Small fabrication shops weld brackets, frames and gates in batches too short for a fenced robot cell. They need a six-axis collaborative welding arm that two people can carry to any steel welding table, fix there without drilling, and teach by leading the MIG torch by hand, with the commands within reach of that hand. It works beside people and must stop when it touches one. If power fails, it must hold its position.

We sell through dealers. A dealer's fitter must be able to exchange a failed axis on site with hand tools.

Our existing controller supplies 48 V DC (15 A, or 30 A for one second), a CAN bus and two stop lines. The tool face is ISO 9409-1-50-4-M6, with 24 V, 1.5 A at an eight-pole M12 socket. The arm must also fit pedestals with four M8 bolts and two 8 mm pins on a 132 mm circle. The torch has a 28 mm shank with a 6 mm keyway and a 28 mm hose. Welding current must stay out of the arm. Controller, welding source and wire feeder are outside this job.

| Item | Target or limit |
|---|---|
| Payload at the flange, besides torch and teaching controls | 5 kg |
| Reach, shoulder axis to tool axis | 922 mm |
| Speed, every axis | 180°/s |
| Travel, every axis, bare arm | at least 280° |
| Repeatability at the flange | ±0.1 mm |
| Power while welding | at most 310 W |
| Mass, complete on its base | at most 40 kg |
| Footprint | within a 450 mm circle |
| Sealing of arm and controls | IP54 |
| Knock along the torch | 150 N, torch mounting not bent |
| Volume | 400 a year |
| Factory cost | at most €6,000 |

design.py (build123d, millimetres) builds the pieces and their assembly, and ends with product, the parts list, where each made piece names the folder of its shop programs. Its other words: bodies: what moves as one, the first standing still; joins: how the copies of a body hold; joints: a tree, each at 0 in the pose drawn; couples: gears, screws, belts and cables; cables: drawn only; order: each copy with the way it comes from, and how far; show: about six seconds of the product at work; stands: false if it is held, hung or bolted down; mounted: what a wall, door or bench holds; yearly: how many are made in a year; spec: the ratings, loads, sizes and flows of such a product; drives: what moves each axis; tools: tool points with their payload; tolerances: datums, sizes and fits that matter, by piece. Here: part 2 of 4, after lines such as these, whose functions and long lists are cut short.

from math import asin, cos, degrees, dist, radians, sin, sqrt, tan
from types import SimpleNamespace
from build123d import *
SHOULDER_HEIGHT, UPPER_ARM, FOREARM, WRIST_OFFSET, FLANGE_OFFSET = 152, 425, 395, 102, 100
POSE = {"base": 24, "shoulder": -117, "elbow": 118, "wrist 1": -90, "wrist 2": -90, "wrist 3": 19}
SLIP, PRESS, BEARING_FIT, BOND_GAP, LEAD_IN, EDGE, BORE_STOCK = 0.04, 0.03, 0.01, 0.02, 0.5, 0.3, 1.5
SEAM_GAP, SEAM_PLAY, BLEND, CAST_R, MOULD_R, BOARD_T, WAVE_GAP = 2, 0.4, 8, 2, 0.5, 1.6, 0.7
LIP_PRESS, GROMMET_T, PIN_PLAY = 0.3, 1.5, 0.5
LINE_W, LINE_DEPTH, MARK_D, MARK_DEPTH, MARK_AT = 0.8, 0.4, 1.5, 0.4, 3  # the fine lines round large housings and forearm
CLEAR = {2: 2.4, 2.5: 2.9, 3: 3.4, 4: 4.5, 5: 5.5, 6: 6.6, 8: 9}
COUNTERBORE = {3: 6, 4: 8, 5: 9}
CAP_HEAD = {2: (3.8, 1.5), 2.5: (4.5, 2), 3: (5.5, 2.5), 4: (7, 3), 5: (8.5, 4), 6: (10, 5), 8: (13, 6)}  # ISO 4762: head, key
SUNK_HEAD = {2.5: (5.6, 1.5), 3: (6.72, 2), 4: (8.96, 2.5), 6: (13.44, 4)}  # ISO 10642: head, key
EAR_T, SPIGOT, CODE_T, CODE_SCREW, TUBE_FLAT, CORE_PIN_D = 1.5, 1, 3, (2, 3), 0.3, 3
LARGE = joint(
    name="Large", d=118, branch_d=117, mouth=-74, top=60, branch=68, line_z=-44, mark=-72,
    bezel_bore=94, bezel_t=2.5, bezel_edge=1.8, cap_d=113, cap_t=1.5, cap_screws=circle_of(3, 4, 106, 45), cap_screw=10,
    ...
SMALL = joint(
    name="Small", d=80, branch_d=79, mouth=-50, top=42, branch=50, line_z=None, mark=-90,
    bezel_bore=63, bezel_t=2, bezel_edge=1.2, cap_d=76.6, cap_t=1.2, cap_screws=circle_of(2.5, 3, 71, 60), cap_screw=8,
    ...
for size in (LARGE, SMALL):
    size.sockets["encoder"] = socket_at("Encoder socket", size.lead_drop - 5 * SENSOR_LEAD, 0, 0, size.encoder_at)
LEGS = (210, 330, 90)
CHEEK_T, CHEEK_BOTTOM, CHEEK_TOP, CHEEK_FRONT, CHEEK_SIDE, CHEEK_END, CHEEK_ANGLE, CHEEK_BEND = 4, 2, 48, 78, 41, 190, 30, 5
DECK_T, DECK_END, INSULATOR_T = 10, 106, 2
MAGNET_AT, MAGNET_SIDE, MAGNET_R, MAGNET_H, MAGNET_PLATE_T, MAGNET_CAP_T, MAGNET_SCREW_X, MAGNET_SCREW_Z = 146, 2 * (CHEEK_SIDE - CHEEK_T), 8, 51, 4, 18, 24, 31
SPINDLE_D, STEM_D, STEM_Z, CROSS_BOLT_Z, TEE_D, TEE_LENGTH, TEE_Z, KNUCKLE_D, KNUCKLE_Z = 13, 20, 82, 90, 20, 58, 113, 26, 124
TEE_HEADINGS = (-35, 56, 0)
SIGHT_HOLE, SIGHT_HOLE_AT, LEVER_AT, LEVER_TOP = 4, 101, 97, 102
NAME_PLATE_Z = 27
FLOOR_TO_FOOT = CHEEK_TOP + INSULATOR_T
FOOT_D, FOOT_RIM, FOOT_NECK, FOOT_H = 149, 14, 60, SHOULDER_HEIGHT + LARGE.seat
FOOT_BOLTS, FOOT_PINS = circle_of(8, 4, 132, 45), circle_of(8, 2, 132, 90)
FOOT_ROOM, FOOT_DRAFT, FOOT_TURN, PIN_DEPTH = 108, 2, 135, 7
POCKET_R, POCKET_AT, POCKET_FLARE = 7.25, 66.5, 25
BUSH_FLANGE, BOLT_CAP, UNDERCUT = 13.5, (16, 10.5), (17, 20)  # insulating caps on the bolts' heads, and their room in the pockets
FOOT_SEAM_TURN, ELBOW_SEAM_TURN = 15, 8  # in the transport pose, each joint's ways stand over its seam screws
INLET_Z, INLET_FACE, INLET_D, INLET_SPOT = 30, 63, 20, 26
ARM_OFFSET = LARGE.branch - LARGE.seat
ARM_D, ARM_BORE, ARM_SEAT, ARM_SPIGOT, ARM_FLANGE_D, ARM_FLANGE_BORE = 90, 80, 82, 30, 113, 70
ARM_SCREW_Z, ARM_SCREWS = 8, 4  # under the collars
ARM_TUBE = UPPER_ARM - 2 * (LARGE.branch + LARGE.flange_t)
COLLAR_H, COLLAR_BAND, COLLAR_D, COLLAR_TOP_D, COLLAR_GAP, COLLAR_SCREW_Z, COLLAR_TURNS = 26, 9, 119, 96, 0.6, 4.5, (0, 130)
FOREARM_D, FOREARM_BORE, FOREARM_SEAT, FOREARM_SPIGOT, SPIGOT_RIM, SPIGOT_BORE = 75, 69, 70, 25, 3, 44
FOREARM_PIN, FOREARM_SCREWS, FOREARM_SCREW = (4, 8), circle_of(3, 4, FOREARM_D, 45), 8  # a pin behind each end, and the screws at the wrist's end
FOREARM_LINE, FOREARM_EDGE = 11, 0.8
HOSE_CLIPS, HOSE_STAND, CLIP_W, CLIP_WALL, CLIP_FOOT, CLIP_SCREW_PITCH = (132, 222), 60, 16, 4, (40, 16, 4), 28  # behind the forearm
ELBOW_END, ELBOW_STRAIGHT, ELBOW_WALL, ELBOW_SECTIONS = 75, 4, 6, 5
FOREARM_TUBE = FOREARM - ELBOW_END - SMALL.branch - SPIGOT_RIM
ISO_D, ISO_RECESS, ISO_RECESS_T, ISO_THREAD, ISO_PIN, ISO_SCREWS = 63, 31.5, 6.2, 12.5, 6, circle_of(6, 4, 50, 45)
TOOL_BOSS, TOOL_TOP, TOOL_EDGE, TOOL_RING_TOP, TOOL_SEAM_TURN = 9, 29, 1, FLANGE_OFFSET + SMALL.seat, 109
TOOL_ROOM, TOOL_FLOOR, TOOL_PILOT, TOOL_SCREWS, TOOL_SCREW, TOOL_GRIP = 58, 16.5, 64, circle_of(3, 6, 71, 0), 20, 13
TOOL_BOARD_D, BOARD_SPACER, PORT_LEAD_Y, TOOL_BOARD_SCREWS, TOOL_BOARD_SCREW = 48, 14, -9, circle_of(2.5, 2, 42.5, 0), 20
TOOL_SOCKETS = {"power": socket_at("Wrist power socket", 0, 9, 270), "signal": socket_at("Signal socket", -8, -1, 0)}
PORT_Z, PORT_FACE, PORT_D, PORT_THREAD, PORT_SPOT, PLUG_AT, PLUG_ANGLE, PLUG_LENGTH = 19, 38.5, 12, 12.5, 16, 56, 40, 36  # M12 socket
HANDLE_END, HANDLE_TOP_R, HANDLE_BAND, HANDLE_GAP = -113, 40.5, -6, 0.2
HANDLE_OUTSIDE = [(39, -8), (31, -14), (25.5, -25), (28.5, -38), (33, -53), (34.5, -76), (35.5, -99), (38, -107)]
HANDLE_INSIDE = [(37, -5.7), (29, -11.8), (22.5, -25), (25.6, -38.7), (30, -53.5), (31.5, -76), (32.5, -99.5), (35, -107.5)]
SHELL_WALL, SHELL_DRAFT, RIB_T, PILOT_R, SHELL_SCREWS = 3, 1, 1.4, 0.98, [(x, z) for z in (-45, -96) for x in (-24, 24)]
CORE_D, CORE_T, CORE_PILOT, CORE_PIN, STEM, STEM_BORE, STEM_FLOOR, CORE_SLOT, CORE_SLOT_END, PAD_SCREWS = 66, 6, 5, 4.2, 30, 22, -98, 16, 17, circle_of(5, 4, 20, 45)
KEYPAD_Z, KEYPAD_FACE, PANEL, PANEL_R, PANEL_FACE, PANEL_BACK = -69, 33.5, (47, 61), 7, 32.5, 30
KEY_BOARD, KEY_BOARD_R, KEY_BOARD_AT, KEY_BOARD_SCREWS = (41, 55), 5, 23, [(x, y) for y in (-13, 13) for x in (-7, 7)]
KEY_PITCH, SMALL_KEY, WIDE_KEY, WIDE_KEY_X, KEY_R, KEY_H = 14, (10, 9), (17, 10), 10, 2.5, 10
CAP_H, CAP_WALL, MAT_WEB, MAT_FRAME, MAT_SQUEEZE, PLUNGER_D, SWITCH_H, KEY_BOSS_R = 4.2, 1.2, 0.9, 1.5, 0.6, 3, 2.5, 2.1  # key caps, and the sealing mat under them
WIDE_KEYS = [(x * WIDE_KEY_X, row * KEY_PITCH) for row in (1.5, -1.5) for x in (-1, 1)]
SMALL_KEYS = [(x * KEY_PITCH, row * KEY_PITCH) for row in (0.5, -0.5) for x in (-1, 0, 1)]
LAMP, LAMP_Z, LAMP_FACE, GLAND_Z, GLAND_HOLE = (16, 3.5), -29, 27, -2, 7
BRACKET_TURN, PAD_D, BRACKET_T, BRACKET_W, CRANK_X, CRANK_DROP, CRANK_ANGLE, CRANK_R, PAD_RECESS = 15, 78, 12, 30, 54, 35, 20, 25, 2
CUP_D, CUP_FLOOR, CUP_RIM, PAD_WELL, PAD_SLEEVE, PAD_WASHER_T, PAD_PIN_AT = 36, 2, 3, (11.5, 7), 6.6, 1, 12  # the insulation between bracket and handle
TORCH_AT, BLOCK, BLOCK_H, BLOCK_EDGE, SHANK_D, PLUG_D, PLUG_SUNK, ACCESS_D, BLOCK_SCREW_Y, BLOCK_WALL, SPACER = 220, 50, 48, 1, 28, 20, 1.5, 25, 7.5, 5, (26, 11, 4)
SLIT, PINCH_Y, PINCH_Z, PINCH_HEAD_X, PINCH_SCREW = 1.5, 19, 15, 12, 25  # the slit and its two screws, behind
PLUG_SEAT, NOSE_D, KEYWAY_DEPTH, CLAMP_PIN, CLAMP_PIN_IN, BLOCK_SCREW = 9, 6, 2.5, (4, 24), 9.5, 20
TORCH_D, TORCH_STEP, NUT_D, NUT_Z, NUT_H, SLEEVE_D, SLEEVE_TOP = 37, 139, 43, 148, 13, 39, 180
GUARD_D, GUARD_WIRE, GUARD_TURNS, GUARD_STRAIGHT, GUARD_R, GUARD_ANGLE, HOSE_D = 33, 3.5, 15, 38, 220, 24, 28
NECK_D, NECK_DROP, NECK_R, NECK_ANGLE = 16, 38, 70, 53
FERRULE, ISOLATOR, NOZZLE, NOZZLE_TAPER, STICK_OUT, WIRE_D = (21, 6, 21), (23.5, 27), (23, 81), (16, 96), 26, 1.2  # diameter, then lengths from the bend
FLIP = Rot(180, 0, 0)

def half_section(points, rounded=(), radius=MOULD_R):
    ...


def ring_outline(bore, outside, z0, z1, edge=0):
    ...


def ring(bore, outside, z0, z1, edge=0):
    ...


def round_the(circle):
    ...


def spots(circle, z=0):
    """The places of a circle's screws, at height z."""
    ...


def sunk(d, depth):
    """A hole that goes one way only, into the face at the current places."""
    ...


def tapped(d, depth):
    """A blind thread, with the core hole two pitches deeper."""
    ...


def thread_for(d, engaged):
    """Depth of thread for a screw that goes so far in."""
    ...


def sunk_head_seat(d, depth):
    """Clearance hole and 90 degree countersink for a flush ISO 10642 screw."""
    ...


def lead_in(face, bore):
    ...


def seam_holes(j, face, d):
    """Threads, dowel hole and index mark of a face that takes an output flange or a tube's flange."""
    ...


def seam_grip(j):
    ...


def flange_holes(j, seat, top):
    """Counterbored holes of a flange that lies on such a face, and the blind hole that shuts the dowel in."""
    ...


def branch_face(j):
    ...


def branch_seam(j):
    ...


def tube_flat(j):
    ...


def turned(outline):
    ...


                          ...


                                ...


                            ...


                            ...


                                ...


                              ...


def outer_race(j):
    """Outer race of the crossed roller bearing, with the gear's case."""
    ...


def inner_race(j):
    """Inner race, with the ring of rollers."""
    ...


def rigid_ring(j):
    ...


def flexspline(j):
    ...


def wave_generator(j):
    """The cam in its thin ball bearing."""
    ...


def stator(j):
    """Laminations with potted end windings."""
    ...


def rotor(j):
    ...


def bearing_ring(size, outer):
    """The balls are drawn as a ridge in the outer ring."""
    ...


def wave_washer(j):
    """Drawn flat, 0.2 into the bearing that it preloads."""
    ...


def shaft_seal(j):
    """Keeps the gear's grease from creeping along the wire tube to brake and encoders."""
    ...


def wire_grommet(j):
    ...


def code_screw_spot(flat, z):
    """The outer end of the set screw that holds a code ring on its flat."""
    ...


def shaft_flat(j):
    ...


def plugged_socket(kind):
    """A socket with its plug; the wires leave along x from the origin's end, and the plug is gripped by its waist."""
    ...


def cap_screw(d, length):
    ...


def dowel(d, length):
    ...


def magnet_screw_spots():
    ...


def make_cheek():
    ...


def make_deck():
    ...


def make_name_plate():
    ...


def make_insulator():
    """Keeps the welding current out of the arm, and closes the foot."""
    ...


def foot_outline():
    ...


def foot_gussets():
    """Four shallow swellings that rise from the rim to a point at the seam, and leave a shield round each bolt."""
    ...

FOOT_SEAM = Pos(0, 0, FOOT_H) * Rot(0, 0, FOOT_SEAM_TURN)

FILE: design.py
def make_foot():
    with BuildPart() as part:
        revolve(half_section(foot_outline()), Axis.Z)
        add(foot_gussets())
        with BuildSketch(Plane.XY.offset(FOOT_RIM)):
            with PolarLocations(POCKET_AT, FOOT_BOLTS.count, FOOT_BOLTS.start):
                Circle(POCKET_R)
                x, y = -POCKET_R * sin(radians(POCKET_FLARE)), POCKET_R * cos(radians(POCKET_FLARE))
                flare = y + (FOOT_RIM - x) * tan(radians(POCKET_FLARE))
                Polygon((x, -y), (FOOT_RIM, -flare), (FOOT_RIM, flare), (x, y), align=None)
        extrude(amount=FOOT_H, mode=Mode.SUBTRACT)
        with Locations((0, 0, FOOT_RIM + UNDERCUT[1])), round_the(FOOT_BOLTS):
            sunk(*UNDERCUT)
            sunk(CLEAR[8], FOOT_RIM + UNDERCUT[1])
        with Locations(Plane.XY.rotated((180, 0, 0))), round_the(FOOT_PINS):
            sunk(FOOT_PINS.d, FOOT_RIM - 2)
        seam_holes(LARGE, FOOT_SEAM, LARGE.d)
        with Locations(Plane((FOOT_D / 2, 0, INLET_Z), z_dir=(1, 0, 0))):
            sunk(INLET_SPOT, FOOT_D / 2 - INLET_FACE)
            sunk(INLET_D, FOOT_D / 4)
    return part.part


def make_foot_bush():
    """Keeps a bolt off the foot."""
    bore, sleeve, end = FOOT_BOLTS.d / 2 + 0.05, CLEAR[8] / 2 - 0.05, -FOOT_RIM - INSULATOR_T / 2
    return turned([(bore, end), (sleeve, end), (sleeve, 0), (BUSH_FLANGE / 2, 0), (BUSH_FLANGE / 2, 1), (bore, 1)])


def make_bolt_cap():
    """Shuts a bolt's head and the bush's flange in, so that neither spatter nor dust can bridge them to the foot. It grips both."""
    head, flange, outside = CAP_HEAD[FOOT_BOLTS.d][0] / 2 - 0.2, BUSH_FLANGE / 2 - 0.2, BOLT_CAP[0] / 2
    return turned([(flange, 0), (outside, 0), (outside, BOLT_CAP[1], 1), (0, BOLT_CAP[1]), (0, FOOT_BOLTS.d + 1), (head, FOOT_BOLTS.d + 1), (head, 1), (flange, 1)])


def make_inlet():
    """Round socket for the controller's cable: 48 V, bus and the two stop lines; its shell earths the foot."""
    return turned([(0, -12), (INLET_D / 2, -12, 1), (INLET_D / 2, 0), (12, 0), (12, 3), (10.5, 3), (10.5, 16, 1), (8.5, 16), (8.5, 6), (0, 6)])


def make_magnet_body():
    with BuildPart() as part:
        with BuildSketch():
            RectangleRounded(MAGNET_SIDE, MAGNET_SIDE, MAGNET_R)
        extrude(amount=MAGNET_H)
        for hand in (-1, 1):
            with Locations(Plane((0, hand * MAGNET_SIDE / 2, MAGNET_SCREW_Z), x_dir=(1, 0, 0), z_dir=(0, hand, 0))), GridLocations(2 * MAGNET_SCREW_X, 0, 2, 1):
                sunk(8, 15)
    return part.part


def make_magnet_plate():
    with BuildPart() as part:
        with BuildSketch(Plane.XY.offset(MAGNET_H)):
            RectangleRounded(MAGNET_SIDE - 2, MAGNET_SIDE - 2, MAGNET_R)
            Circle(SPINDLE_D / 2 + 0.05, mode=Mode.SUBTRACT)
        extrude(amount=MAGNET_PLATE_T)
        for hand in (-1, 1):
            with Locations(Plane((0, hand * (MAGNET_SIDE / 2 - 1), MAGNET_H + MAGNET_PLATE_T / 2), z_dir=(0, hand, 0))):
                sunk(2.5, 4)
    return part.part


def make_magnet_cap():
    top = MAGNET_H + MAGNET_PLATE_T + MAGNET_CAP_T
    with BuildPart() as part:
        with BuildSketch(Plane.XY.offset(top)):
            RectangleRounded(MAGNET_SIDE + 2, MAGNET_SIDE, MAGNET_R + 4)
        extrude(amount=-MAGNET_CAP_T)
        chamfer(part.edges().group_by(Axis.Z)[-1], 1.5)
        with Locations((0, 0, top)):
            sunk(SPINDLE_D + 0.1, MAGNET_CAP_T)
            with GridLocations(2 * MAGNET_SCREW_X + 4, 2 * MAGNET_SCREW_X + 4, 2, 2):  # heads of the unit's own screws
                sunk(9, 0.6)
                sunk(4, 3)
    return part.part


def make_magnet_spindle():
    return ring(0, SPINDLE_D, MAGNET_H, CROSS_BOLT_Z - 3)


def make_magnet_handle():
    with BuildPart() as part:
        revolve(half_section([(SPINDLE_D / 2, STEM_Z), (STEM_D / 2, STEM_Z, 1), (STEM_D / 2 - 1, TEE_Z), (0, TEE_Z), (0, CROSS_BOLT_Z - 3), (SPINDLE_D / 2, CROSS_BOLT_Z - 3)]), Axis.Z)
        with Locations((0, 0, TEE_Z)):
            add(ring(0, TEE_D, -TEE_LENGTH / 2, TEE_LENGTH / 2, 2), rotation=(0, 90, 0))
        with Locations((0, 0, KNUCKLE_Z)):
            add(ring(0, KNUCKLE_D, -8, 8, 2), rotation=(90, 0, 0))
            add(ring(5, 12, -9.5, 9.5, 0.5), rotation=(90, 0, 0))
        with BuildSketch(Plane.YZ):
            with Locations((0, CROSS_BOLT_Z + 1.5)):
                RegularPolygon(4.5, 6)
        extrude(amount=STEM_D / 2 + 4, both=True)
    return part.part


def make_lever():
    """Small catch lever beside the left magnet."""
    rod = LEVER_TOP - CHEEK_TOP - 14
    return turned([(0, -8), (3, -8, 0.5), (3, 0), (5, 0), (5, 26, 1), (1.5, 26), (1.5, rod), (0, rod)])


def make_lever_tip():
    rod, top = LEVER_TOP - CHEEK_TOP - 14, LEVER_TOP - CHEEK_TOP
    return turned([(0, rod), (1.5, rod), (3, top, 1.5), (0, top)])


# ======== Upper arm and forearm

def arm_flange_outline():
    j, spigot = LARGE, (ARM_SEAT - SLIP) / 2
    return [(ARM_FLANGE_BORE / 2, -j.pilot_t, LEAD_IN), ((j.pilot - SLIP) / 2, -j.pilot_t, LEAD_IN), ((j.pilot - SLIP) / 2, 0), (ARM_FLANGE_D / 2, 0, EDGE), (ARM_FLANGE_D / 2, j.flange_t, 2),
            (spigot, j.flange_t), (spigot, j.flange_t + ARM_SPIGOT, 1), (ARM_FLANGE_BORE / 2, j.flange_t + ARM_SPIGOT, LEAD_IN)]


def arm_screw_spots(z, radius=ARM_D / 2 - EDGE):
    """Square to the arm, whatever the turn of the seam's pattern."""
    return [Rot(0, 0, 45 + 360 * k / ARM_SCREWS) * Pos(radius, 0, z) * Rot(0, 90, 0) for k in range(ARM_SCREWS)]


ARM_SEAM = Rot(0, 0, LARGE.branch_turn)


def make_arm_flange():
    with BuildPart() as part:
        revolve(half_section(arm_flange_outline()), Axis.Z)
        with Locations(ARM_SEAM):
            flange_holes(LARGE, 0, LARGE.flange_t)
        with Locations(*arm_screw_spots(LARGE.flange_t + ARM_SCREW_Z)):
            sunk(4, ARM_D / 4)
    return part.part


def tube_outline(d, bore, seat, spigot, length, edge=EDGE):
    """A link's tube, bored at both ends for the spigots."""
    deep = spigot + 1
    return [(seat / 2, 0, LEAD_IN), (d / 2, 0, edge), (d / 2, length, edge), (seat / 2, length, LEAD_IN), (seat / 2, length - deep), (bore / 2, length - deep), (bore / 2, deep), (seat / 2, deep)]


def tube_screw_seat(d, depth):
    """For a countersunk screw that lies just under a tube's round face."""
    sunk(CLEAR[d], depth)
    Cone(0, SUNK_HEAD[d][0] / 2 + EDGE, SUNK_HEAD[d][0] / 2 + EDGE, align=(Align.CENTER, Align.CENTER, Align.MAX), mode=Mode.SUBTRACT)


def arm_tube_outline():
    return tube_outline(ARM_D, ARM_BORE, ARM_SEAT, ARM_SPIGOT, ARM_TUBE)


def make_arm_tube():
    with BuildPart() as part:
        revolve(half_section(arm_tube_outline()), Axis.Z)
        with Locations(*arm_screw_spots(ARM_SCREW_Z, ARM_D / 2), *arm_screw_spots(ARM_TUBE - ARM_SCREW_Z, ARM_D / 2)):
            tube_screw_seat(4, ARM_D / 4)
    return part.part


def collar_outline():
    seat, neck = (ARM_FLANGE_D + SLIP) / 2, ARM_D / 2 + 1
    return [(seat, COLLAR_GAP, LEAD_IN), (COLLAR_D / 2, COLLAR_GAP, EDGE), (COLLAR_D / 2, COLLAR_BAND), (COLLAR_TOP_D / 2, COLLAR_H), (neck, COLLAR_H, EDGE),
            (neck, COLLAR_H - 4), (seat - 2, LARGE.flange_t + 1), (seat - 2, LARGE.flange_t), (seat, LARGE.flange_t - 2)]


def collar_screw_spots():
    return [Rot(0, 0, angle) * Pos(COLLAR_D / 2, 0, COLLAR_SCREW_Z) * Rot(0, 90, 0) for angle in (135, 225)]


def make_collar():
    with BuildPart() as part:
        revolve(half_section(collar_outline()), Axis.Z)
        with Locations(*collar_screw_spots()):
            sunk(3, 5)
    return part.part


ELBOW_FACE = Plane((0, -LARGE.branch, 0), x_dir=(0, 0, 1), z_dir=(0, -1, 0))
ELBOW_SEAM = Location(ELBOW_FACE) * Rot(0, 0, ELBOW_SEAM_TURN)
ELBOW_TIP = Plane((-ELBOW_END, 0, 0), x_dir=(0, 0, 1), z_dir=(-1, 0, 0))


def elbow_bend(wall=0):
    """The quarter bend that tapers from the elbow's seam to the forearm: circles between an inner and an outer quarter ellipse."""
    x, y = ELBOW_STRAIGHT - ELBOW_END, ELBOW_STRAIGHT - LARGE.branch
    with BuildPart() as part:
        for k in range(ELBOW_SECTIONS):
            a = radians(90 * k / (ELBOW_SECTIONS - 1))
            inner, outer = (Vector(x + (side * LARGE.d / 2 - x) * cos(a), y + (side * FOREARM_D / 2 - y) * sin(a), 0) for side in (-1, 1))
            with BuildSketch(Plane((inner + outer) / 2, x_dir=inner - outer, z_dir=Vector(0, 0, 1).cross(outer - inner))):
                Circle((outer - inner).length / 2 - wall)
        loft()
    return part.part


def elbow_outside(past_face=0, past_tip=0):
    with BuildPart() as part:
        add(elbow_bend())
        with BuildSketch(ELBOW_FACE.offset(-ELBOW_STRAIGHT)):
            Circle(LARGE.d / 2)
        extrude(amount=ELBOW_STRAIGHT + past_face)
        with BuildSketch(ELBOW_TIP.offset(-ELBOW_STRAIGHT)):
            Circle(FOREARM_D / 2)
        extrude(amount=ELBOW_STRAIGHT + past_tip)
    return part.part


def elbow_room(stock=0, past=1):
    with BuildPart() as room:
        add(elbow_bend(ELBOW_WALL))
        split(bisect_by=ELBOW_FACE.offset(-LARGE.branch_wall), keep=Keep.BOTTOM)
        fillet(room.faces().sort_by(Axis.Y)[0].edges(), CAST_R)
        with BuildSketch(ELBOW_FACE.offset(-LARGE.branch_wall)):
            Circle(LARGE.pilot / 2 - stock)
        extrude(amount=LARGE.branch_wall + past)
        with BuildSketch(ELBOW_TIP.offset(-ELBOW_STRAIGHT)):
            Circle(FOREARM_SEAT / 2 - ELBOW_WALL)
        extrude(amount=ELBOW_STRAIGHT + FOREARM_SPIGOT + past)
    return room.part


ELBOW_PIN = Location(Plane((-ELBOW_END - FOREARM_SPIGOT / 2, FOREARM_D / 2, 0), z_dir=(0, 1, 0)))


def forearm_pin_spots(start=0):
    """The two pins that clock the tube, from where it starts. Their holes go through, so that they can be driven out."""
    return [Pos(FOREARM_D / 2, 0, start + z) * Rot(0, 90, 0) for z in (FOREARM_SPIGOT / 2, FOREARM_TUBE - FOREARM_SPIGOT / 2)]


def make_elbow():
    with BuildPart() as part:
        add(elbow_outside())
        with Locations(ELBOW_TIP):
            add(turned([(0, 0), ((FOREARM_SEAT - SLIP) / 2, 0), ((FOREARM_SEAT - SLIP) / 2, FOREARM_SPIGOT, LEAD_IN), (0, FOREARM_SPIGOT)]))
        add(elbow_room(), mode=Mode.SUBTRACT)
        lead_in(ELBOW_FACE, LARGE.pilot)
        seam_holes(LARGE, ELBOW_SEAM, LARGE.d)
        with Locations(ELBOW_PIN):
            sunk(FOREARM_PIN[0], FOREARM_D / 4)
    return part.part


def forearm_screw_spots(start=0, sunk_by=EDGE):
    """The tube is screwed, not bonded, on the spigot that hides wrist 1's seam screws."""
    return [spot * Pos(-sunk_by, 0, 0) * Rot(0, 90, 0) for spot in spots(FOREARM_SCREWS, start + FOREARM_SPIGOT / 2)]


def clip_screw_spots(height=0):
    return [Pos(FOREARM_D / 2 + height, 0, z + side * CLIP_SCREW_PITCH / 2) * Rot(0, 90, 0) for z in HOSE_CLIPS for side in (-1, 1)]


def forearm_tube_outline():
    return tube_outline(FOREARM_D, FOREARM_BORE, FOREARM_SEAT, FOREARM_SPIGOT, FOREARM_TUBE, FOREARM_EDGE)


def make_forearm_tube():
    line = FOREARM_TUBE - FOREARM_LINE
    with BuildPart() as part:
        revolve(half_section(forearm_tube_outline()), Axis.Z)
        add(ring(FOREARM_D - 2 * LINE_DEPTH, FOREARM_D + 1, line - LINE_W, line), mode=Mode.SUBTRACT)
        with Locations(*forearm_pin_spots()):
            sunk(FOREARM_PIN[0], FOREARM_D / 4)
        with Locations(*forearm_screw_spots(0, 0)):
            tube_screw_seat(FOREARM_SCREWS.d, FOREARM_D / 4)
        with Locations(*clip_screw_spots()):
            sunk(3, FOREARM_D / 4)
    return part.part


def make_hose_clip():
    """A latched ring on a saddle; the hose slides in it. z runs along the forearm, from the middle of the clip."""
    foot_top = FOREARM_D / 2 + CLIP_FOOT[2]
    with BuildPart() as part:
        with Locations((HOSE_STAND, 0)):
            add(ring(HOSE_D + 1, HOSE_D + 1 + 2 * CLIP_WALL, -CLIP_W / 2, CLIP_W / 2, 1))
        with Locations((foot_top, 0)):
            Box(2 * CLIP_FOOT[2], CLIP_FOOT[1], CLIP_FOOT[0], align=(Align.MAX, Align.CENTER, Align.CENTER))
            Box(CLIP_WALL - 1, CLIP_FOOT[1], CLIP_W - 2, align=(Align.MIN, Align.CENTER, Align.CENTER))
        Cylinder(FOREARM_D / 2, 2 * CLIP_FOOT[0], mode=Mode.SUBTRACT)
        with Locations(Plane.YZ.offset(foot_top)), GridLocations(0, CLIP_SCREW_PITCH, 1, 2):
            sunk(CLEAR[3], 2 * CLIP_FOOT[2])
    return part.part


def forearm_spigot_outline():
    j, spigot, end = SMALL, (FOREARM_SEAT - SLIP) / 2, SPIGOT_RIM + FOREARM_SPIGOT
    return [(SPIGOT_BORE / 2, -j.pilot_t, LEAD_IN), ((j.pilot - SLIP) / 2, -j.pilot_t, LEAD_IN), ((j.pilot - SLIP) / 2, 0), (j.branch_d / 2, 0, EDGE), (j.branch_d / 2, SPIGOT_RIM, 1.8),
            (spigot, SPIGOT_RIM), (spigot, end, LEAD_IN), (SPIGOT_BORE / 2, end, LEAD_IN)]


def make_forearm_spigot():
    with BuildPart() as part:
        revolve(half_section(forearm_spigot_outline()), Axis.Z)
        flange_holes(SMALL, 0, SPIGOT_RIM + FOREARM_SPIGOT)
        with Locations(forearm_pin_spots(SPIGOT_RIM)[0]):
            sunk(FOREARM_PIN[0], FOREARM_D / 4)
        with Locations(*forearm_screw_spots(SPIGOT_RIM)):
            sunk(FOREARM_SCREWS.d, FOREARM_D / 4)
    return part.part


# ======== Tool flange and teaching handle

TOOL_THREAD = thread_for(TOOL_SCREWS.d, TOOL_SCREW - TOOL_GRIP)
TOOL_BOARD_THREAD = thread_for(TOOL_BOARD_SCREWS.d, TOOL_BOARD_SCREW - BOARD_T - BOARD_SPACER)
TOOL_SEAM = Pos(0, 0, TOOL_RING_TOP) * Rot(0, 0, TOOL_SEAM_TURN)
TOOL_DOWEL = Pos(0, TOOL_SCREWS.pcd / 2, TOOL_TOP)


def tool_ring_outline():
    web = TOOL_RING_TOP - SMALL.branch_wall
    return [(TOOL_PILOT / 2, TOOL_TOP, LEAD_IN), (SMALL.d / 2, TOOL_TOP, TOOL_EDGE), (SMALL.d / 2, TOOL_RING_TOP, EDGE), (SMALL.pilot / 2, TOOL_RING_TOP, LEAD_IN), (SMALL.pilot / 2, web), (TOOL_PILOT / 2, web)]


def make_tool_ring():
    """Stays on the last output; the flange with its board comes off it from the front."""
    with BuildPart() as part:
        revolve(half_section(tool_ring_outline()), Axis.Z)
        seam_holes(SMALL, TOOL_SEAM, SMALL.d)
        with Locations(*[spot * FLIP for spot in spots(TOOL_SCREWS, TOOL_TOP)]):
            tapped(TOOL_SCREWS.d, TOOL_THREAD)
        with Locations(TOOL_DOWEL * FLIP):
            sunk(SMALL.dowel[0], SMALL.dowel[1] / 2 + PIN_PLAY)
    return part.part


def tool_flange_outline():
    pilot, top = (TOOL_PILOT - SLIP) / 2, TOOL_TOP + SMALL.pilot_t
    return [(0, ISO_RECESS_T), (ISO_RECESS / 2, ISO_RECESS_T), (ISO_RECESS / 2, 0, LEAD_IN), (ISO_D / 2, 0, LEAD_IN), (ISO_D / 2, TOOL_BOSS), (SMALL.d / 2, TOOL_BOSS, LEAD_IN), (SMALL.d / 2, TOOL_TOP, TOOL_EDGE),
            (pilot, TOOL_TOP), (pilot, top, EDGE), (TOOL_ROOM / 2, top), (TOOL_ROOM / 2, TOOL_FLOOR), (0, TOOL_FLOOR)]


def make_tool_flange():
    with BuildPart() as part:
        revolve(half_section(tool_flange_outline()), Axis.Z)
        with Locations(Plane.XY.rotated((0, 180, 0))):
            with round_the(ISO_SCREWS):
                tapped(ISO_SCREWS.d, ISO_THREAD)
            with Locations((0, ISO_SCREWS.pcd / 2)):
                sunk(ISO_PIN, ISO_PIN)
        with Locations(*[spot * FLIP for spot in spots(TOOL_SCREWS, TOOL_BOSS)]):
            sunk(CLEAR[TOOL_SCREWS.d], TOOL_TOP - TOOL_BOSS)
            sunk(COUNTERBORE[TOOL_SCREWS.d], TOOL_TOP - TOOL_BOSS - TOOL_GRIP)
        with Locations(TOOL_DOWEL):
            sunk(SMALL.dowel[0], SMALL.dowel[1] / 2)
        with Locations((0, 0, TOOL_FLOOR)), round_the(TOOL_BOARD_SCREWS):
            tapped(TOOL_BOARD_SCREWS.d, TOOL_BOARD_THREAD)
        with Locations(Plane((0, -PORT_FACE, PORT_Z), z_dir=(0, -1, 0))):
            Cylinder(PORT_SPOT / 2, SMALL.d / 2 - PORT_FACE, align=(Align.CENTER, Align.CENTER, Align.MIN), mode=Mode.SUBTRACT)
            sunk(PORT_D, PORT_THREAD)
            sunk(PORT_D - 1, PORT_THREAD + 2)
    return part.part


def make_tool_board():
    with BuildPart() as part:
        with BuildSketch():
            Circle(TOOL_BOARD_D / 2)
            with round_the(TOOL_BOARD_SCREWS):
                Circle(1.35, mode=Mode.SUBTRACT)
        extrude(amount=BOARD_T)
    return part.part


def make_tool_port():
    """Eight-pole M12 panel socket, with an M12 x 1 thread at each end."""
    return turned([(0, -10), (PORT_D / 2, -10, LEAD_IN), (PORT_D / 2, 0), (7.5, 0), (7.5, 3, LEAD_IN), (PORT_D / 2, 3), (PORT_D / 2, 10, LEAD_IN), (0, 10)])


def make_tool_plug():
    """Angled M12 plug with its coupling nut; its tail points along x."""
    bend = PLUG_AT - PORT_FACE
    with BuildPart() as part:
        revolve(half_section([(PORT_D / 2, 3.5), (7.5, 3.5, LEAD_IN), (7.5, 11, LEAD_IN), (6.5, 11), (6.5, bend + 6, 2), (0, bend + 6), (0, 10), (PORT_D / 2, 10)]), Axis.Z)
        with Locations((0, 0, bend)):
            add(turned([(0, 0), (5.5, 0), (5.5, 18), (4.5, 18), (4.5, 21), (5, 21), (5, 25), (4, 25), (4, 28), (4.5, 28), (4.5, 32), (3.5, 32), (3.5, PLUG_LENGTH), (0, PLUG_LENGTH)]), rotation=(0, 90, 0))
    return part.part


CORE_END = CUP_FLOOR - PAD_RECESS  # over the pad's face


def handle_core_outline():
    pilot, end = (ISO_RECESS - SLIP) / 2, HANDLE_END + CORE_END
    return [(0, end), ((STEM - SLIP) / 2, end, LEAD_IN), ((STEM - SLIP) / 2, -CORE_T), (CORE_D / 2, -CORE_T, LEAD_IN), (CORE_D / 2, 0, EDGE), (pilot, 0), (pilot, CORE_PILOT, LEAD_IN),
            (STEM_BORE / 2, CORE_PILOT), (STEM_BORE / 2, STEM_FLOOR), (0, STEM_FLOOR)]


PAD_HEAD, PAD_SCREW = PAD_WELL[1] - PAD_WASHER_T - BRACKET_T, 16
PAD_THREAD = thread_for(5, PAD_SCREW + PAD_HEAD - CORE_END)
PAD = Pos(0, 0, HANDLE_END) * Rot(0, 0, BRACKET_TURN)
PAD_PIN, PAD_PIN_IN = (4, 10), 3
PAD_DOWEL = Pos(PAD_PIN_AT, 0, -PAD_RECESS)
CORE_DOWEL, CORE_PIN_DEPTH = PAD * PAD_DOWEL * Pos(0, 0, CUP_FLOOR) * FLIP, PAD_PIN[1] - PAD_PIN_IN - CUP_FLOOR + PIN_PLAY


def make_handle_core():
    with BuildPart() as part:
        revolve(half_section(handle_core_outline()), Axis.Z)
        with Locations(Plane.YX.offset(CORE_T)), round_the(ISO_SCREWS):
            sunk_head_seat(ISO_SCREWS.d, CORE_T)
        with Locations((0, ISO_SCREWS.pcd / 2)):
            sunk(ISO_PIN, CORE_PIN)
        with BuildSketch():  # one slot for the lead, one for the shell's key
            with PolarLocations(CORE_SLOT_END + CORE_D / 4, 2, -90, 180):
                SlotOverall(CORE_D / 2, CORE_SLOT)
        extrude(amount=-CORE_T, mode=Mode.SUBTRACT)
        with Locations(*[PAD * spot * FLIP for spot in spots(PAD_SCREWS, CORE_END)]):
            tapped(PAD_SCREWS.d, PAD_THREAD)
        with Locations(CORE_DOWEL):
            sunk(PAD_PIN[0], CORE_PIN_DEPTH)
    return part.part


def pad_cup_outline():
    outside, top = (CUP_D - 2 * SLIP) / 2, CORE_END + CUP_RIM
    return [(0, -PAD_RECESS), (outside, -PAD_RECESS, LEAD_IN), (outside, top, EDGE), (STEM / 2, top, LEAD_IN), (STEM / 2, CORE_END), (0, CORE_END)]


def make_pad_cup():
    """Insulates bracket and torch from the arm, so that no welding current finds its way through the bearings."""
    with BuildPart() as part:
        revolve(half_section(pad_cup_outline()), Axis.Z)
        with Locations((0, 0, CORE_END)):
            with round_the(PAD_SCREWS):
                sunk(PAD_SLEEVE, CUP_FLOOR)
            with Locations((PAD_PIN_AT, 0)):
                sunk(PAD_PIN[0], CUP_FLOOR)
    return part.part


def make_pad_bush():
    """Keeps a screw off the bracket; its sleeve reaches into the cup."""
    bore, sleeve, flange, end = PAD_SCREWS.d / 2 + 0.05, PAD_SLEEVE / 2 - 0.05, PAD_WELL[0] / 2 - 0.25, PAD_HEAD + PAD_RECESS - CUP_FLOOR / 2
    return turned([(bore, end), (sleeve, end), (sleeve, -PAD_WASHER_T), (flange, -PAD_WASHER_T), (flange, 0), (bore, 0)])


def make_pad_cap():
    """Fills the well round a screw's head, and covers it."""
    head, outside, top = CAP_HEAD[PAD_SCREWS.d][0] / 2 - 0.1, PAD_WELL[0] / 2, PAD_WELL[1] - PAD_WASHER_T
    return turned([(head, 0), (outside, 0, EDGE), (outside, top), (0, top), (0, PAD_SCREWS.d), (head, PAD_SCREWS.d)])


def keypad(out):
    """The plane of the keypad, so far from the handle's axis."""
    return Plane((0, -out, KEYPAD_Z), x_dir=(1, 0, 0), z_dir=(0, -1, 0))


def waisted(profile, band, past=0):
    """The handle's round body: a straight band on top, then the waist through the profile's points."""
    foot = profile[-1][0]
    with BuildPart() as part:
        with BuildSketch(Plane.XZ):
            with BuildLine():
                Spline(*profile)
                Polyline(profile[0], band, (band[0], TOOL_BOSS + past), (0, TOOL_BOSS + past), (0, HANDLE_END - past), (foot, HANDLE_END - past), profile[-1])
            make_face()
        revolve(axis=Axis.Z)
    return part.part


def surround(wall, out):
    """The raised surround of the keys, with its brow; with a wall, its inside."""
    with BuildPart() as part:
        with BuildSketch(keypad(0)), Locations((0, 9)):
            RectangleRounded(PANEL[0] + 6 - 2 * wall, PANEL[1] + 39 - 2 * wall, 26 - wall)
        with BuildSketch(keypad(out)), Locations((0, 0.3 * wall)):
            RectangleRounded(PANEL[0] + 4 - 2 * wall, PANEL[1] + 5 - wall, PANEL_R + 2 - wall / 2)
        loft()
    return part.part


def parting(side):
    """The plane where the shells meet; z points into the front one (side -1) or the back one (1)."""
    return Plane((0, 0, 0), x_dir=(-side, 0, 0), z_dir=(0, side, 0))


def shell_skin(side):
    length = TOOL_BOSS - HANDLE_GAP - HANDLE_END
    with BuildPart() as skin:
        add(waisted(HANDLE_OUTSIDE, (HANDLE_TOP_R, HANDLE_BAND), 1))
        if side < 0:
            add(surround(0, KEYPAD_FACE))
        with BuildSketch(parting(side)), Locations((0, HANDLE_END + length / 2)):
            Rectangle(3 * HANDLE_TOP_R, length)
        extrude(amount=HANDLE_TOP_R + 1, taper=SHELL_DRAFT / 2, mode=Mode.INTERSECT)
    return skin.part

def shell_ribs(side):
    """Two ribs that centre a shell on flange and stem, and its four screw bosses."""
    with BuildPart() as ribs:
        for z, d in ((TOOL_BOSS / 2, ISO_D), (HANDLE_END + 6, STEM)):
            with BuildSketch(parting(side)), Locations((0, z)):
                Rectangle(3 * HANDLE_TOP_R, RIB_T)
            extrude(amount=HANDLE_TOP_R, taper=-SHELL_DRAFT)
            with Locations((0, 0, z)):
                Cylinder(d / 2 + 0.2, 6, mode=Mode.SUBTRACT)
        with BuildSketch(parting(side)):
            for x, z in SHELL_SCREWS:
                with Locations((x, z)):
                    Circle(2.3 if side < 0 else 4)
                with Locations((1.25 * x, z)):
                    Rectangle(abs(x) / 2, RIB_T)
        extrude(amount=PANEL_BACK + 1, taper=-SHELL_DRAFT / 2)
    return ribs.part


def shell_room(side):
    """What is hollow in a shell, open at both ends and at the lead's grommet."""
    with BuildPart() as room:
        add(waisted(HANDLE_INSIDE, (HANDLE_TOP_R - SHELL_WALL, HANDLE_BAND + 1), 10))
        with Locations((HANDLE_TOP_R, 0, GLAND_Z)):
            Cylinder(GLAND_HOLE / 2, 12, rotation=(0, 90, 0))
        if side < 0:
            add(surround(SHELL_WALL, PANEL_BACK))
            with BuildSketch(keypad(PANEL_BACK)):
                Rectangle(PANEL[0], PANEL[1] + 4)
            extrude(amount=10, taper=-20, mode=Mode.SUBTRACT)
            with BuildSketch(parting(side).offset(CORE_SLOT_END + CORE_SLOT / 2)), Locations((0, -CORE_T / 2)):  # key in the core's slot, against the hand's twist
                Rectangle(CORE_SLOT - 0.8, 2 * RIB_T)
            extrude(amount=CORE_D / 4, taper=-SHELL_DRAFT, mode=Mode.SUBTRACT)
            with BuildSketch(keypad(KEY_BOARD_AT + BOARD_T)), Locations(*KEY_BOARD_SCREWS):  # bosses for the key board
                Circle(KEY_BOSS_R)
                Circle(PILOT_R, mode=Mode.SUBTRACT)
            extrude(amount=PANEL_BACK - KEY_BOARD_AT - BOARD_T, taper=-SHELL_DRAFT, mode=Mode.SUBTRACT)
        add(shell_ribs(side), mode=Mode.SUBTRACT)
        if side < 0:
            with BuildSketch(parting(side)), Locations(*SHELL_SCREWS):
                Circle(PILOT_R)
            extrude(amount=9, taper=SHELL_DRAFT / 2)
    return room.part


def front_openings():
    """The panel's recess, the ten keys' windows and the lamp's slot."""
    with BuildPart() as openings:
        with BuildSketch(keypad(PANEL_FACE)):
            RectangleRounded(*PANEL, PANEL_R)
        extrude(amount=5, taper=-10)
        with BuildSketch(keypad(PANEL_BACK)):
            for size, places in ((WIDE_KEY, WIDE_KEYS), (SMALL_KEY, SMALL_KEYS)):
                with Locations(*places):
                    RectangleRounded(size[0] + 0.6, size[1] + 0.6, KEY_R + 0.3)
        extrude(amount=5)
        with BuildSketch(parting(-1).offset(LAMP_FACE - 7)), Locations((0, LAMP_Z)):
            SlotOverall(LAMP[0] + 0.1, LAMP[1] + 0.1)
        extrude(amount=12, taper=-SHELL_DRAFT / 2)
    return openings.part


def back_openings():
    """Wells for the screws' heads."""
    with BuildPart() as openings:
        with BuildSketch(parting(1).offset(SHELL_WALL)), Locations(*SHELL_SCREWS):
            Circle(2.4)
        extrude(amount=HANDLE_TOP_R, taper=-SHELL_DRAFT)
        with BuildSketch(parting(1)), Locations(*SHELL_SCREWS):
            Circle(1.25)
        extrude(amount=SHELL_WALL)
    return openings.part


def shell(side, openings):
    with BuildPart() as part:
        add(shell_skin(side))
        add(shell_room(side), mode=Mode.SUBTRACT)
        add(openings, mode=Mode.SUBTRACT)
    return part.part


def make_front_shell(): return shell(-1, front_openings())
def make_back_shell(): return shell(1, back_openings())


def make_key_board():
    with BuildPart() as part:
        with BuildSketch():
            RectangleRounded(*KEY_BOARD, KEY_BOARD_R)
            with Locations(*KEY_BOARD_SCREWS):
                Circle(1.25, mode=Mode.SUBTRACT)
        extrude(amount=BOARD_T)
    return part.part


MAT_TOP = PANEL_BACK - KEY_BOARD_AT - BOARD_T  # heights on the keypad count from the board's face


def drafted_pad(length, width, radius, height, edge):
    """A rounded block with draft, and a round edge on top."""
    less = height * tan(radians(SHELL_DRAFT))
    with BuildPart() as part:
        for z, inset in ((0, 0), (height, less)):
            with BuildSketch(Plane.XY.offset(z)):
                RectangleRounded(length - 2 * inset, width - 2 * inset, radius - inset)
        loft(ruled=True)
        fillet(part.edges().group_by(Axis.Z)[-1], edge)
    return part.part


def key_room(size, play=0):
    """The hollow of a key's cap; with play, the mat's pedestal for it."""
    wall = CAP_WALL + play
    return drafted_pad(size[0] - 2 * wall, size[1] - 2 * wall, KEY_R - wall, CAP_H - CAP_WALL, MOULD_R)


def key(size):
    with BuildPart() as part:
        add(drafted_pad(*size, KEY_R, CAP_H, 0.8))
        add(key_room(size), mode=Mode.SUBTRACT)
    return part.part


def make_wide_key(): return key(WIDE_KEY)
def make_small_key(): return key(SMALL_KEY)


def make_key_mat():
    """The board squeezes its frame against the panel, which seals the windows. Its web carries the keys and gives 0.4, by which a plunger works the switch under it."""
    under, cap_z = MAT_TOP - MAT_WEB, KEY_H - CAP_H
    with BuildPart() as part:
        with BuildSketch(Plane.XY.offset(under)):
            RectangleRounded(KEY_BOARD[0] + MAT_FRAME, KEY_BOARD[1] + MAT_FRAME, KEY_BOARD_R)
            with Locations(*KEY_BOARD_SCREWS):
                Circle(KEY_BOSS_R, mode=Mode.SUBTRACT)
        extrude(amount=MAT_WEB)
        for height in (MAT_WEB + MAT_SQUEEZE, -under):
            with BuildSketch(Plane.XY.offset(under)):
                RectangleRounded(KEY_BOARD[0] + MAT_FRAME, KEY_BOARD[1] + MAT_FRAME, KEY_BOARD_R)
                RectangleRounded(KEY_BOARD[0] - MAT_FRAME, KEY_BOARD[1] - MAT_FRAME, KEY_BOARD_R - MAT_FRAME, mode=Mode.SUBTRACT)
            extrude(amount=height, taper=SHELL_DRAFT * (height < 0))
        with BuildSketch(Plane.XY.offset(under)), Locations(*WIDE_KEYS, *SMALL_KEYS):
            Circle(PLUNGER_D / 2)
        extrude(amount=SWITCH_H + 0.1 - under, taper=SHELL_DRAFT)
        for size, places in ((WIDE_KEY, WIDE_KEYS), (SMALL_KEY, SMALL_KEYS)):
            pedestal = key_room(size, SLIP)
            with Locations(*[(*at, cap_z) for at in places]):
                add(pedestal)
            extrude([Pos(*at, cap_z) * pedestal.faces().sort_by(Axis.Z)[0] for at in places], cap_z - MAT_TOP)
    return part.part


def make_lamp():
    with BuildPart() as part:
        with BuildSketch():
            SlotOverall(*LAMP)
        extrude(amount=-6)
    return part.part


def make_gland():
    return turned([(2.5, -5), (4, -5, LEAD_IN), (4, -3.3), (GLAND_HOLE / 2, -3.3), (GLAND_HOLE / 2, 0), (5, 0), (5, 5, LEAD_IN), (4, 5), (3.5, 9), (2.5, 9)])


# ======== Bracket, clamp and torch

BRACKET_END = TORCH_AT - BLOCK / 2 - SPACER[2]
CRANK_RUN = CRANK_DROP / tan(radians(CRANK_ANGLE))
BLOCK_THREAD = thread_for(5, BLOCK_SCREW - BLOCK_WALL - SPACER[2])
PINCH_THREAD = thread_for(5, PINCH_SCREW - PINCH_HEAD_X - SLIT / 2)


def bracket_side():
    """The crank seen from the side; z = 0 on top of the pad."""
    shift = BRACKET_T * tan(radians(CRANK_ANGLE / 2))
    top = [(PAD_D / 2, 0), (-CRANK_X, 0), (-CRANK_X - CRANK_RUN, -CRANK_DROP), (-BRACKET_END, -CRANK_DROP)]
    under = [(x + shift * (0 < k < 3), z - BRACKET_T) for k, (x, z) in enumerate(top)]
    with BuildSketch(Plane.XZ) as side:
        with BuildLine():
            FilletPolyline(*top, radius=(CRANK_R + BRACKET_T, CRANK_R))
            FilletPolyline(*under, radius=(CRANK_R, CRANK_R + BRACKET_T))
            Line(top[0], under[0])
            Line(top[-1], under[-1])
        make_face()
    return side.sketch


def bracket_plan(length=BRACKET_END):
    with BuildSketch() as plan:
        Circle(PAD_D / 2)
        Rectangle(length, BRACKET_W, align=(Align.MAX, Align.CENTER))
        fillet([v for v in plan.vertices() if -PAD_D / 2 < v.X < 0], 8)
    return plan.sketch


def make_bracket():
    with BuildPart() as part:
        extrude(bracket_side(), PAD_D, both=True)
        extrude(bracket_plan(), -PAD_D, mode=Mode.INTERSECT)
        sunk(CUP_D, PAD_RECESS)
        with Locations(PAD_DOWEL):
            sunk(PAD_PIN[0], PAD_PIN_IN)
        with Locations(Plane.YX.offset(BRACKET_T)), round_the(PAD_SCREWS):
            sunk(PAD_SLEEVE, BRACKET_T)
            sunk(*PAD_WELL)
        with Locations(Plane((-BRACKET_END, 0, -CRANK_DROP - BRACKET_T / 2), x_dir=(0, 1, 0), z_dir=(-1, 0, 0))):
            sunk(CLAMP_PIN[0], CLAMP_PIN_IN)
            with GridLocations(2 * BLOCK_SCREW_Y, 0, 2, 1):
                tapped(5, BLOCK_THREAD)
    return part.part


def spacer_plan():
    with BuildSketch() as plan:
        RectangleRounded(*SPACER[:2], 3)
        Circle(CLEAR[CLAMP_PIN[0]] / 2, mode=Mode.SUBTRACT)
        with GridLocations(2 * BLOCK_SCREW_Y, 0, 2, 1):
            Circle(CLEAR[5] / 2, mode=Mode.SUBTRACT)
    return plan.sketch


def make_clamp_spacer():
    with BuildPart() as part:
        extrude(spacer_plan(), SPACER[2])
    return part.part


def pinch_spots(x):
    return [Pos(x, PINCH_Y, side * PINCH_Z) * Rot(0, 90, 0) for side in (-1, 1)]


def block_plan():
    with BuildSketch() as plan:
        Rectangle(BLOCK, BLOCK)
        chamfer(plan.vertices(), BLOCK_EDGE)
    return plan.sketch


def make_clamp_block():
    with BuildPart() as part:
        extrude(block_plan(), BLOCK_H / 2, both=True)
        chamfer(part.edges().filter_by(Plane.XY), BLOCK_EDGE)
        Hole(SHANK_D / 2, BLOCK_H)
        with Locations(Plane((-BLOCK / 2, 0, 0), x_dir=(0, 1, 0), z_dir=(-1, 0, 0))):  # the screws into the bracket are driven through this hole
            sunk(ACCESS_D, BLOCK / 2)
            sunk(CLAMP_PIN[0], BLOCK)
            with GridLocations(2 * BLOCK_SCREW_Y, 0, 2, 1):
                sunk(CLEAR[5], BLOCK)
                sunk(COUNTERBORE[5], BLOCK - BLOCK_WALL)
        with Locations(Plane.XZ.offset(BLOCK / 2)):
            sunk(PLUG_D, PLUG_SEAT)
            sunk(NOSE_D + 0.5, BLOCK / 2)
        lead_in(Plane.XZ.offset(BLOCK / 2), PLUG_D)
        Box(SLIT, BLOCK, BLOCK_H, align=(Align.CENTER, Align.MIN, Align.CENTER), mode=Mode.SUBTRACT)
        with Locations(*pinch_spots(BLOCK / 2)):
            sunk(COUNTERBORE[5], BLOCK / 2 - PINCH_HEAD_X)
            sunk(CLEAR[5], BLOCK / 2)
        with Locations(*pinch_spots(-SLIT / 2)):
            tapped(5, PINCH_THREAD)
    return part.part


def plug_outline():
    """Pressed in to its shoulder, at z = 0. Its nose stands in the torch's keyway, and gives it the same angle at every change."""
    outside, nose, tip = PLUG_D / 2 + PRESS, (NOSE_D - BOND_GAP) / 2, PLUG_SEAT - (BLOCK - SHANK_D) / 2 - KEYWAY_DEPTH + 0.3
    return [(0, tip), (nose, tip, EDGE), (nose, 0), (outside, 0, LEAD_IN), (outside, PLUG_SEAT - PLUG_SUNK, 1), (0, PLUG_SEAT - PLUG_SUNK)]


def make_clamp_plug():
    return turned(plug_outline())


def make_torch_body():
    shank, low = (SHANK_D - SLIP) / 2, -BLOCK_H / 2
    with BuildPart() as part:
        revolve(half_section([(NECK_D / 2, low), (shank, low, 1), (shank, -low), (TORCH_D / 2, -low), (TORCH_D / 2, TORCH_STEP), (SLEEVE_D / 2, TORCH_STEP, LEAD_IN), (SLEEVE_D / 2, SLEEVE_TOP, 1),
                              (HOSE_D / 2 + 0.5, SLEEVE_TOP), (HOSE_D / 2 + 0.5, NUT_Z), (3, NUT_Z), (3, low + 16), (NECK_D / 2, low + 16)]), Axis.Z)
        with BuildSketch(Plane.XZ.offset(SHANK_D / 2)), Locations((0, low)):  # keyway
            SlotOverall(BLOCK_H + 2 * NOSE_D, NOSE_D, rotation=90)
        extrude(amount=-KEYWAY_DEPTH, mode=Mode.SUBTRACT)
    return part.part


def make_torch_nut():
    with BuildPart() as part:
        revolve(half_section(ring_outline(SLEEVE_D, NUT_D + 1, NUT_Z, NUT_Z + NUT_H, 0.6)), Axis.Z)
        with Locations((0, 0, NUT_Z + NUT_H)), PolarLocations(NUT_D / 2 + 2, 12):
            sunk(6, NUT_H)
    return part.part


GUARD_LENGTH = GUARD_STRAIGHT + GUARD_R * radians(GUARD_ANGLE)


def along_guard(s):
    """The place so far along the spring guard, which the hose bends toward the arm."""
    angle = max(s - GUARD_STRAIGHT, 0) / GUARD_R / radians(1)
    return Pos(GUARD_R, 0, SLEEVE_TOP + min(s, GUARD_STRAIGHT)) * Rot(0, angle, 0) * Pos(-GUARD_R, 0, 0)


def make_spring_guard():
    steps, first, last = 10 * GUARD_TURNS, 3, GUARD_LENGTH - 5
    coil = [(along_guard(first + (last - first) * k / steps) * Rot(0, 0, 36 * k) * Pos(GUARD_D / 2, 0, 0)).position for k in range(steps + 1)]
    with BuildPart() as part:
        with BuildLine():
            wire = Spline(*coil)
        with BuildSketch(Plane(wire @ 0, z_dir=wire % 0)):
            Circle(GUARD_WIRE / 2)
        sweep(is_frenet=True)
        with Locations(along_guard(0)):
            add(ring(HOSE_D + 0.6, SLEEVE_D - 1, 0, 5.5))
        with Locations(along_guard(GUARD_LENGTH)):
            add(ring(HOSE_D + 0.6, SLEEVE_D - 1, -8, 2, LEAD_IN))
    return part.part


NOZZLE_AT = Pos(NECK_R, 0, -NECK_DROP) * Rot(0, -NECK_ANGLE, 0) * Pos(-NECK_R, 0, 0) * Rot(180, 0, 0)  # z runs from the bend to the arc


def make_torch_neck():
    with BuildPart() as part:
        with BuildSketch(Plane.XY.offset(-NECK_DROP)) as pipe:
            Circle(NECK_D / 2)
            Circle(2, mode=Mode.SUBTRACT)
        extrude(amount=NECK_DROP - BLOCK_H / 2 + 16)
        revolve(Plane.XY.offset(-NECK_DROP) * pipe.sketch_local, Axis((NECK_R, 0, -NECK_DROP), (0, -1, 0)), NECK_ANGLE)
        with Locations(NOZZLE_AT):  # ferrule and gas diffuser
            add(turned([(2, 0), (NECK_D / 2, 0), (NECK_D / 2, FERRULE[1]), (FERRULE[0] / 2, FERRULE[1], 1), (FERRULE[0] / 2, FERRULE[2]), (NECK_D / 2, FERRULE[2]), (NECK_D / 2, 45), (5.5, 45), (5.5, 66), (2, 66)]))
    return part.part


def make_nozzle_isolator():
    return ring(NECK_D, ISOLATOR[0], FERRULE[2], ISOLATOR[1], LEAD_IN)


def make_gas_nozzle():
    return turned([(NECK_D / 2, ISOLATOR[1]), (NOZZLE[0] / 2, ISOLATOR[1]), (NOZZLE[0] / 2, NOZZLE[1]), (NOZZLE_TAPER[0] / 2 + 0.5, NOZZLE_TAPER[1]), (NOZZLE_TAPER[0] / 2 - 1, NOZZLE_TAPER[1]),
                   (NOZZLE[0] / 2 - 2, NOZZLE[1]), (NOZZLE[0] / 2 - 2, 45), (NECK_D / 2, 45)])


def make_contact_tip():
    """With the wire's stick-out."""
    end = NOZZLE_TAPER[1]
    return turned([(0, 60), (2, 60), (2, 66), (4, 66), (4, end - 8), (2.5, end - 1), (WIRE_D / 2, end - 1), (WIRE_D / 2, end + STICK_OUT), (0, end + STICK_OUT)])


# ======== Where the links stand

def frame(origin, x, z):
    return Location(Plane(origin, x_dir=x, z_dir=z))


FOOT = Pos(0, 0, FLOOR_TO_FOOT) * Rot(0, 0, FOOT_TURN)
LINK_1 = Pos(0, 0, FLOOR_TO_FOOT + SHOULDER_HEIGHT) * Rot(0, 0, POSE["base"])
LINK_2 = LINK_1 * Rot(0, -90 - POSE["shoulder"], 0)
LINK_3 = LINK_2 * Pos(0, 0, UPPER_ARM) * Rot(0, 90 - POSE["elbow"], 0)
LINK_4 = LINK_3 * Pos(-FOREARM, 0, 0) * Rot(0, -90 - POSE["wrist 1"], 0)
LINK_5 = LINK_4 * Pos(-WRIST_OFFSET, -WRIST_OFFSET, 0) * Rot(-90 - POSE["wrist 2"], 0, 0)
TOOL = LINK_5 * Pos(0, 0, -FLANGE_OFFSET) * Rot(0, 0, -POSE["wrist 3"])
BRACKET = TOOL * PAD
CLAMP = BRACKET * Pos(-TORCH_AT, 0, -CRANK_DROP - BRACKET_T / 2)
HOUSINGS = [
    LINK_1 * frame((0, 0, 0), (0, -1, 0), (0, 0, 1)),
    LINK_2 * frame((0, -ARM_OFFSET, 0), (0, 0, 1), (0, -1, 0)),
    LINK_2 * frame((0, -ARM_OFFSET, UPPER_ARM), (0, 0, -1), (0, -1, 0)),
    LINK_3 * frame((-FOREARM, 0, 0), (1, 0, 0), (0, 1, 0)),
    LINK_4 * frame((0, -WRIST_OFFSET, 0), (0, 1, 0), (1, 0, 0)),
    LINK_5,
]
SIZES = [LARGE] * 3 + [SMALL] * 3
BRANCHES = [at * Location(branch_face(j)) for at, j in zip(HOUSINGS, SIZES)]
BRANCH_SEAMS = [at * branch_seam(j) for at, j in zip(HOUSINGS, SIZES)]
SEAMS = [FOOT * FOOT_SEAM, BRANCH_SEAMS[0], LINK_3 * ELBOW_SEAM, BRANCH_SEAMS[4], BRANCH_SEAMS[5], TOOL * TOOL_SEAM]
OUTPUTS = [seam * Pos(0, 0, -j.seat) for seam, j in zip(SEAMS, SIZES)]
ARM_ENDS, ARM_SEAMS, FOREARM_END = BRANCHES[1:3], BRANCH_SEAMS[1:3], BRANCHES[3]
COLLARS = [end * Rot(0, 0, turn) for end, turn in zip(ARM_ENDS, COLLAR_TURNS)]
FOREARM_START = FOREARM_END * Pos(0, 0, SPIGOT_RIM)
CHEEKS = [Rot(0, 0, 120 * k) for k in range(3)]
MAGNETS = [Rot(0, 0, leg) * Pos(MAGNET_AT, 0, 0) for leg in LEGS]
TEES = [Pos(at.position) * Rot(0, 0, heading) for at, heading in zip(MAGNETS, TEE_HEADINGS)]
LEVER = Rot(0, 0, LEGS[0]) * Pos(LEVER_AT, 0, CHEEK_TOP)
KEYS = TOOL * Location(keypad(KEY_BOARD_AT + BOARD_T))
PORT = TOOL * frame((0, -PORT_FACE, PORT_Z), (1, 0, 0), (0, -1, 0))
INLET = FOOT * frame((INLET_FACE, 0, INLET_Z), (0, 1, 0), (1, 0, 0))
TOOL_BOARD_Z = TOOL_FLOOR + BOARD_SPACER
PAD_HEADS = [BRACKET * spot * FLIP for spot in spots(PAD_SCREWS, PAD_HEAD)]
FOREARM_PINS = [FOREARM_END * spot for spot in forearm_pin_spots(SPIGOT_RIM)]


def on_board(z, socket):
    return Pos(0, 0, z + BOARD_T) * socket.at


def socket_places(kind):
    """Where the sockets of one kind lie: joint by joint, then on the tool board."""
    boards = [*[(at, j.board_z, j.sockets) for at, j in zip(HOUSINGS, SIZES)], (TOOL, TOOL_BOARD_Z, TOOL_SOCKETS)]
    return [(k, at * on_board(z, socket)) for k, (at, z, on_it) in enumerate(boards) for socket in on_it.values() if socket.kind == kind]


def socket_copies(kind):
    return copies_at([at for _, at in socket_places(kind)], plugged_socket(kind))


def code_screw_places(k):
    j = SIZES[k]
    return [HOUSINGS[k] * code_screw_spot(shaft_flat(j), j.code_z), OUTPUTS[k] * code_screw_spot(tube_flat(j), j.step_z)]


def core_pin(j):
    return dowel(CORE_PIN_D, 4 * j.plate_t)


def fitted(j, frames, piece, *places):
    """Copies of a piece in the three joints of one size."""
    return [at * place * piece for at, size in zip(frames, SIZES) if size is j for place in places or [Location()]]


def screws(j, frames, circle, length, z, turn=Location(), kind=cap_screw):
    return fitted(j, frames, kind(circle.d, length), *[spot * turn for spot in spots(circle, z)])


def seam_screws(j, faces):
    screw = cap_screw(j.seam_screws.d, j.seam_screw)
    return [face * spot * screw for face in faces for spot in spots(j.seam_screws, seam_grip(j))]


def seam_dowels(j, faces):
    pin = dowel(*j.dowel)
    return [face * Pos(j.seam_screws.pcd / 2, 0, -j.dowel[1] / 2) * pin for face in faces]


def copies_at(places, piece):
    return [place * piece for place in places]


if __name__ == "__main__":
    L, S = LARGE, SMALL
    wide_key, small_key, key_caps = make_wide_key(), make_small_key(), KEYS * Pos(0, 0, KEY_H - CAP_H)
    assembly = Compound(children=[
        Pos(0, 0, CHEEK_TOP) * make_deck(),  # Deck-1
        *copies_at(CHEEKS, make_cheek()),  # Cheek
        frame((0, -CHEEK_FRONT, NAME_PLATE_Z), (1, 0, 0), (0, -1, 0)) * make_name_plate(),  # Name plate-1
        *copies_at(MAGNETS, make_magnet_body()),  # Magnet body
        *copies_at(MAGNETS, make_magnet_plate()),  # Magnet plate
        *copies_at(MAGNETS, make_magnet_cap()),  # Magnet cap
        *copies_at(TEES, make_magnet_spindle()),  # Magnet spindle
        *copies_at(TEES, make_magnet_handle()),  # Magnet handle
        *copies_at([at * spot for at in CHEEKS for spot in magnet_screw_spots()], ring(8.4, 16, 0, 1.6)),  # Magnet washer
        *copies_at([at * spot * Pos(0, 0, 1.6) for at in CHEEKS for spot in magnet_screw_spots()], cap_screw(8, 16)),  # Magnet screw
        LEVER * make_lever(),  # Catch lever-1
        LEVER * make_lever_tip(),  # Catch tip-1
        FOOT * Pos(0, 0, -INSULATOR_T) * make_insulator(),  # Insulator-1
        *copies_at([FOOT * spot for spot in spots(FOOT_PINS, -INSULATOR_T - PIN_DEPTH)], dowel(8, 20)),  # Foot pin
        FOOT * make_foot(),  # Foot-1
        *copies_at([FOOT * spot for spot in spots(FOOT_BOLTS, FOOT_RIM)], make_foot_bush()),  # Foot bush
        *copies_at([FOOT * spot for spot in spots(FOOT_BOLTS, FOOT_RIM + 1)], cap_screw(8, 25)),  # Foot bolt
        *copies_at([FOOT * spot for spot in spots(FOOT_BOLTS, FOOT_RIM)], make_bolt_cap()),  # Bolt cap
        INLET * make_inlet(),  # Inlet socket-1

        *fitted(L, HOUSINGS, make_large_housing()),  # Large housing
        *fitted(L, OUTPUTS, make_large_output_flange()),  # Large output flange
        *fitted(L, OUTPUTS, make_large_wire_tube()),  # Large wire tube
        *fitted(L, OUTPUTS, wire_grommet(L)),  # Large wire grommet
        *fitted(L, OUTPUTS, make_large_seam_ring()),  # Large seam ring
        *seam_screws(L, SEAMS[:3] + ARM_SEAMS),  # Large seam screw
        *seam_dowels(L, SEAMS[:3] + ARM_SEAMS),  # Large dowel
        *fitted(L, HOUSINGS, outer_race(L)),  # Large outer race
        *fitted(L, OUTPUTS, inner_race(L)),  # Large inner race
        *fitted(L, HOUSINGS, rigid_ring(L)),  # Large rigid ring
        *fitted(L, OUTPUTS, flexspline(L)),  # Large flexspline
        *screws(L, OUTPUTS, L.cup_screws, L.cup_screw, L.race_top + L.cup_boss[1]),  # Large cup screw
        *fitted(L, HOUSINGS, wave_generator(L)),  # Large wave generator
        *screws(L, HOUSINGS, L.cam_screws, L.cam_screw, L.cam_z, FLIP),  # Large cam screw
        *fitted(L, HOUSINGS, make_large_rotor_shaft()),  # Large rotor shaft
        *fitted(L, HOUSINGS, shaft_seal(L)),  # Large shaft seal
        *fitted(L, HOUSINGS, rotor(L)),  # Large rotor
        *fitted(L, HOUSINGS, stator(L)),  # Large stator
        *fitted(L, HOUSINGS, bearing_ring(L.front, False), Pos(0, 0, L.front_z)),  # Large front bearing inner
        *fitted(L, HOUSINGS, bearing_ring(L.front, True), Pos(0, 0, L.front_z)),  # Large front bearing outer
        *fitted(L, HOUSINGS, bearing_ring(L.rear, False), Pos(0, 0, L.rear_z)),  # Large rear bearing inner
        *fitted(L, HOUSINGS, bearing_ring(L.rear, True), Pos(0, 0, L.rear_z)),  # Large rear bearing outer
        *fitted(L, HOUSINGS, wave_washer(L), Pos(0, 0, L.rear_z + L.rear[2])),  # Large wave washer
        *fitted(L, HOUSINGS, make_large_bearing_plate()),  # Large bearing plate
